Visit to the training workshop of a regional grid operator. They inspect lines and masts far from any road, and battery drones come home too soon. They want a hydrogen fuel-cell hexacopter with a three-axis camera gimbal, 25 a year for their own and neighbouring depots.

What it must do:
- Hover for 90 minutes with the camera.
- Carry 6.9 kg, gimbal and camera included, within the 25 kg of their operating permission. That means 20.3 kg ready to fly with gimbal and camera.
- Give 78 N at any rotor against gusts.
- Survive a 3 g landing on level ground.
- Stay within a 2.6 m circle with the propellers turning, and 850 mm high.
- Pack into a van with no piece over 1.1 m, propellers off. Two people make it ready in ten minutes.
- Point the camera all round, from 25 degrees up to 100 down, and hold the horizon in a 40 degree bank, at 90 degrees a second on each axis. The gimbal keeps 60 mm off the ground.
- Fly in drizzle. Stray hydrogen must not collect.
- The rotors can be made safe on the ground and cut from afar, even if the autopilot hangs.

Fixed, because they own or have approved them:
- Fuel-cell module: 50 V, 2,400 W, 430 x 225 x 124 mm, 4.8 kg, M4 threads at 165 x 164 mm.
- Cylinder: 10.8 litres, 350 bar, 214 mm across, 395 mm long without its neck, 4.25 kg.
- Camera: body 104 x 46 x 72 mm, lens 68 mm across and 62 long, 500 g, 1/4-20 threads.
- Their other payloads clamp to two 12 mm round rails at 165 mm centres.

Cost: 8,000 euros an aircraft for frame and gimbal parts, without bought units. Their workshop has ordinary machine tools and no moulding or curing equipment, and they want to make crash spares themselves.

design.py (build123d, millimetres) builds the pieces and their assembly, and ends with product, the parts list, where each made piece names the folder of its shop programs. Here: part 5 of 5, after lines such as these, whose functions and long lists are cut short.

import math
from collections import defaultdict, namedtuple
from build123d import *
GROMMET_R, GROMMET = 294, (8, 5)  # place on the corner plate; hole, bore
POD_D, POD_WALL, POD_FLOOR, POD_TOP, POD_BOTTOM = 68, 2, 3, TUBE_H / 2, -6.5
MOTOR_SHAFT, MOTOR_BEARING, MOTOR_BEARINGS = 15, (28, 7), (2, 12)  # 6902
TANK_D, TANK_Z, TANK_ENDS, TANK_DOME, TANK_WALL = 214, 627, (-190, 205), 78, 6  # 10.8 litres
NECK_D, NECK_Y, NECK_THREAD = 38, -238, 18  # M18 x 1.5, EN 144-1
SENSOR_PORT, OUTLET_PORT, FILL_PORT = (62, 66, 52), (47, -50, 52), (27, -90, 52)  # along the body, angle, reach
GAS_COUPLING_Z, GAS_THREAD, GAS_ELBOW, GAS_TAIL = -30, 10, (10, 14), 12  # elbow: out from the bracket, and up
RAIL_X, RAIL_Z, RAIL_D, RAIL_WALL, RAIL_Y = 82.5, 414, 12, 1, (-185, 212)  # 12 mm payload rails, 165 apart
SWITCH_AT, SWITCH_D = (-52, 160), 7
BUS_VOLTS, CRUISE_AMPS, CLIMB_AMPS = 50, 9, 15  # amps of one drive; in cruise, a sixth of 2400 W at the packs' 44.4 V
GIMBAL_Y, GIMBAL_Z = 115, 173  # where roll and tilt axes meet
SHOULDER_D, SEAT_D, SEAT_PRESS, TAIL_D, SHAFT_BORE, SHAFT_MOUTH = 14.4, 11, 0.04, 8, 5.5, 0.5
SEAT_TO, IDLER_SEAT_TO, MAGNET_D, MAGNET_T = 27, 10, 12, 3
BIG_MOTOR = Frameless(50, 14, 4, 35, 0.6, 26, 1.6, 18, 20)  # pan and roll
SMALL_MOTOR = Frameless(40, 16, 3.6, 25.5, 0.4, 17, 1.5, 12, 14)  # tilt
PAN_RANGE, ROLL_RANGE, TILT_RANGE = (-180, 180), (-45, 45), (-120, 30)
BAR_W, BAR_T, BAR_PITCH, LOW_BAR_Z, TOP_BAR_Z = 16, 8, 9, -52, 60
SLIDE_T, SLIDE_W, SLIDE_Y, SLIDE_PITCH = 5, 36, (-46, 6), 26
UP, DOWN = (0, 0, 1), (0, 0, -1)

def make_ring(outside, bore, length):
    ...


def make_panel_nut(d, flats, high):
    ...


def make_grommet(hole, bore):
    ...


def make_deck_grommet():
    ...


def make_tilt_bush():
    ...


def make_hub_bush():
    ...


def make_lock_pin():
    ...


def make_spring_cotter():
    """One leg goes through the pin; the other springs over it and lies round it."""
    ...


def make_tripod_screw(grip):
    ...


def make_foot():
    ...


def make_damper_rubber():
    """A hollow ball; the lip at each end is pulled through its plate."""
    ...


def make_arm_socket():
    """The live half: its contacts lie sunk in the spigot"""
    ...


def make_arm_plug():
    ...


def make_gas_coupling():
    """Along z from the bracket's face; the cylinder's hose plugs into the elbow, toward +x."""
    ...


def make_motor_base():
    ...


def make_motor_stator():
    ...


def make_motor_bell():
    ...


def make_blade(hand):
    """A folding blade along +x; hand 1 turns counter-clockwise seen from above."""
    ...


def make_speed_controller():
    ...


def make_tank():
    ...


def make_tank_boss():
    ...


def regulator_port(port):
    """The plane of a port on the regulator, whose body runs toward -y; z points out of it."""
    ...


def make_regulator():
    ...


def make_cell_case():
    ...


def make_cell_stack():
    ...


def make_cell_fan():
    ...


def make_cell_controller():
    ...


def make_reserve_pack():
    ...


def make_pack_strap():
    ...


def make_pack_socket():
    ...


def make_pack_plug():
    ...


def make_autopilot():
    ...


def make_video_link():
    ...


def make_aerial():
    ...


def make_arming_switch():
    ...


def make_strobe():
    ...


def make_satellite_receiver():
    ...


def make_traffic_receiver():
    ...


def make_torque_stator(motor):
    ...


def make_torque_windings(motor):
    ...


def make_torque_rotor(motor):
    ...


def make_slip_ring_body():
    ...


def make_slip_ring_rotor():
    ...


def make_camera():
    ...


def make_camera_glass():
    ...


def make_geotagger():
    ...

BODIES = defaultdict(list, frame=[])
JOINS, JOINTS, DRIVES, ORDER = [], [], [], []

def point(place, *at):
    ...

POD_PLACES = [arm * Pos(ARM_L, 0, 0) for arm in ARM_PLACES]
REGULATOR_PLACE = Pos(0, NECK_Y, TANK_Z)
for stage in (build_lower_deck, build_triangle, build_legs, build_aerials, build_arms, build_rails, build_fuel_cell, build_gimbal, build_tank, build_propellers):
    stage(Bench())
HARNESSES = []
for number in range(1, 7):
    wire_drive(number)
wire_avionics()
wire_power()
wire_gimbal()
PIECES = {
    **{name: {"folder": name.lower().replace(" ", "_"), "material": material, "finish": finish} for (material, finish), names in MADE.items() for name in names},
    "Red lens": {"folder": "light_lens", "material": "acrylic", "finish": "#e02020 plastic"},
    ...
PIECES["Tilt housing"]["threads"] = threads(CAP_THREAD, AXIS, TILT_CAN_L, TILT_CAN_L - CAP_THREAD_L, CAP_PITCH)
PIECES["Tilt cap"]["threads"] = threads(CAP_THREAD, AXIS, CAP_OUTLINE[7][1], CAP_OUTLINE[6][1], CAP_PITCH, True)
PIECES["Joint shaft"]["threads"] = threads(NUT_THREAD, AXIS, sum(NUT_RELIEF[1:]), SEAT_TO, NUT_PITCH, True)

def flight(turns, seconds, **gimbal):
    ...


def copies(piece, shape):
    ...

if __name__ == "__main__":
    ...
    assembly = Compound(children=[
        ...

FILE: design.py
        *copies("Lock pin", make_lock_pin()),  # Lock pin
        *copies("Spring cotter", make_spring_cotter()),  # Spring cotter
        *copies("Tripod screw", make_tripod_screw(BAR_T)),  # Tripod screw
        *copies("Camera screw", make_tripod_screw(SLIDE_T)),  # Camera screw
        *copies("Corner grommet", make_grommet(*GROMMET)),  # Corner grommet
        *copies("Deck grommet", make_deck_grommet()),  # Deck grommet
        *copies("Tilt bush", make_tilt_bush()),  # Tilt bush
        *copies("Hub bush", make_hub_bush()),  # Hub bush
        *copies("Foot", make_foot()),  # Foot
        *copies("Damper rubber", make_damper_rubber()),  # Damper rubber
        *copies("Arm socket", make_arm_socket()),  # Arm socket
        *copies("Arm plug", make_arm_plug()),  # Arm plug
        *copies("Motor base", make_motor_base()),  # Motor base
        *copies("Motor stator", make_motor_stator()),  # Motor stator
        *copies("Motor bearing", make_ring(MOTOR_BEARING[0], MOTOR_SHAFT, MOTOR_BEARING[1])),  # Motor bearing
        *copies("Motor bell", make_motor_bell()),  # Motor bell
        *copies("Blade CW", make_blade(-1)),  # Blade CW
        *copies("Blade CCW", make_blade(1)),  # Blade CCW
        *copies("Speed controller", make_speed_controller()),  # Speed controller
        *copies("Hydrogen cylinder", make_tank()),  # Hydrogen cylinder
        *copies("Cylinder boss", make_tank_boss()),  # Cylinder boss
        *copies("Regulator", make_regulator()),  # Regulator
        *copies("Gas coupling", make_gas_coupling()),  # Gas coupling
        *copies("Bulkhead nut", make_panel_nut(GAS_THREAD, 14, 3)),  # Bulkhead nut
        *copies("Fuel cell case", make_cell_case()),  # Fuel cell case
        *copies("Fuel cell stack", make_cell_stack()),  # Fuel cell stack
        *copies("Fuel cell fan", make_cell_fan()),  # Fuel cell fan
        *copies("Fuel cell controller", make_cell_controller()),  # Fuel cell controller
        *copies("Reserve pack", make_reserve_pack()),  # Reserve pack
        *copies("Pack strap", make_pack_strap()),  # Pack strap
        *copies("Pack socket", make_pack_socket()),  # Pack socket
        *copies("Pack plug", make_pack_plug()),  # Pack plug
        *copies("Autopilot", make_autopilot()),  # Autopilot
        *copies("Video link", make_video_link()),  # Video link
        *copies("Aerial", make_aerial()),  # Aerial
        *copies("Arming switch", make_arming_switch()),  # Arming switch
        *copies("Switch nut", make_panel_nut(SWITCH_D, 10, 2)),  # Switch nut
        *copies("Satellite receiver", make_satellite_receiver()),  # Satellite receiver
        *copies("Traffic receiver", make_traffic_receiver()),  # Traffic receiver
        *copies("Strobe", make_strobe()),  # Strobe
        *copies("Joint stator", make_torque_stator(BIG_MOTOR)),  # Joint stator
        *copies("Joint windings", make_torque_windings(BIG_MOTOR)),  # Joint windings
        *copies("Joint rotor", make_torque_rotor(BIG_MOTOR)),  # Joint rotor
        *copies("Tilt stator", make_torque_stator(SMALL_MOTOR)),  # Tilt stator
        *copies("Tilt windings", make_torque_windings(SMALL_MOTOR)),  # Tilt windings
        *copies("Tilt rotor", make_torque_rotor(SMALL_MOTOR)),  # Tilt rotor
        *copies("Encoder magnet", make_ring(MAGNET_D, TAIL_D, MAGNET_T)),  # Encoder magnet
        *copies("Slip ring body", make_slip_ring_body()),  # Slip ring body
        *copies("Slip ring rotor", make_slip_ring_rotor()),  # Slip ring rotor
        *copies("Camera", make_camera()),  # Camera
        *copies("Camera glass", make_camera_glass()),  # Camera glass
        *copies("Geotagger", make_geotagger()),  # Geotagger
    ])

    product = {
        "name": "Hydrogen fuel-cell hexacopter with camera gimbal",
        "yearly": 25,
        "pieces": PIECES,
        "bodies": BODIES,
        "joins": JOINS,
        "joints": JOINTS,
        "drives": DRIVES,
        "stops": [*({"joint": "roll", "at": a, "between": ["Roll yoke-1", "Roll stop pin-1"]} for a in ROLL_RANGE),
                  *({"joint": "tilt", "at": a, "between": ["Cage side-1", "Tilt stop pin-1"]} for a in TILT_RANGE)],
        "tools": [{"on": "Rail-1", "at": [0, GIMBAL_Y, RAIL_Z], "payload_kg": 6.9}],
        "carries": [{"on": ["Rail-1", "Rail-2"], "newtons": 68}],
        "balances": True,
        "harnesses": HARNESSES,
        "order": ORDER,
        "show": [flight(2, 1.5, tilt=-90, pan=-70, roll=25), flight(4, 1.5, tilt=20, pan=110, roll=-25), flight(6, 1.5, tilt=0, pan=0, roll=0)],
        "spec": {"grams": 18100 + 2200,
                 "volts": BUS_VOLTS, "watts": 2400,
                 "loads": [{"on": "Motor mount-1", "newtons": 78, "way": UP, "at": point(POD_PLACES[0], 0, 0, POD_TOP)}],  # a sixth of 1.9 times the take-off weight
                 "flows": [{"of": "hydrogen", "bar": 350, "in": [0, NECK_Y + 30, TANK_Z], "bore": 2,
                            "out": point(REGULATOR_PLACE * regulator_port(OUTLET_PORT).location, 0, 0, OUTLET_PORT[2] - 2)}]},
    }
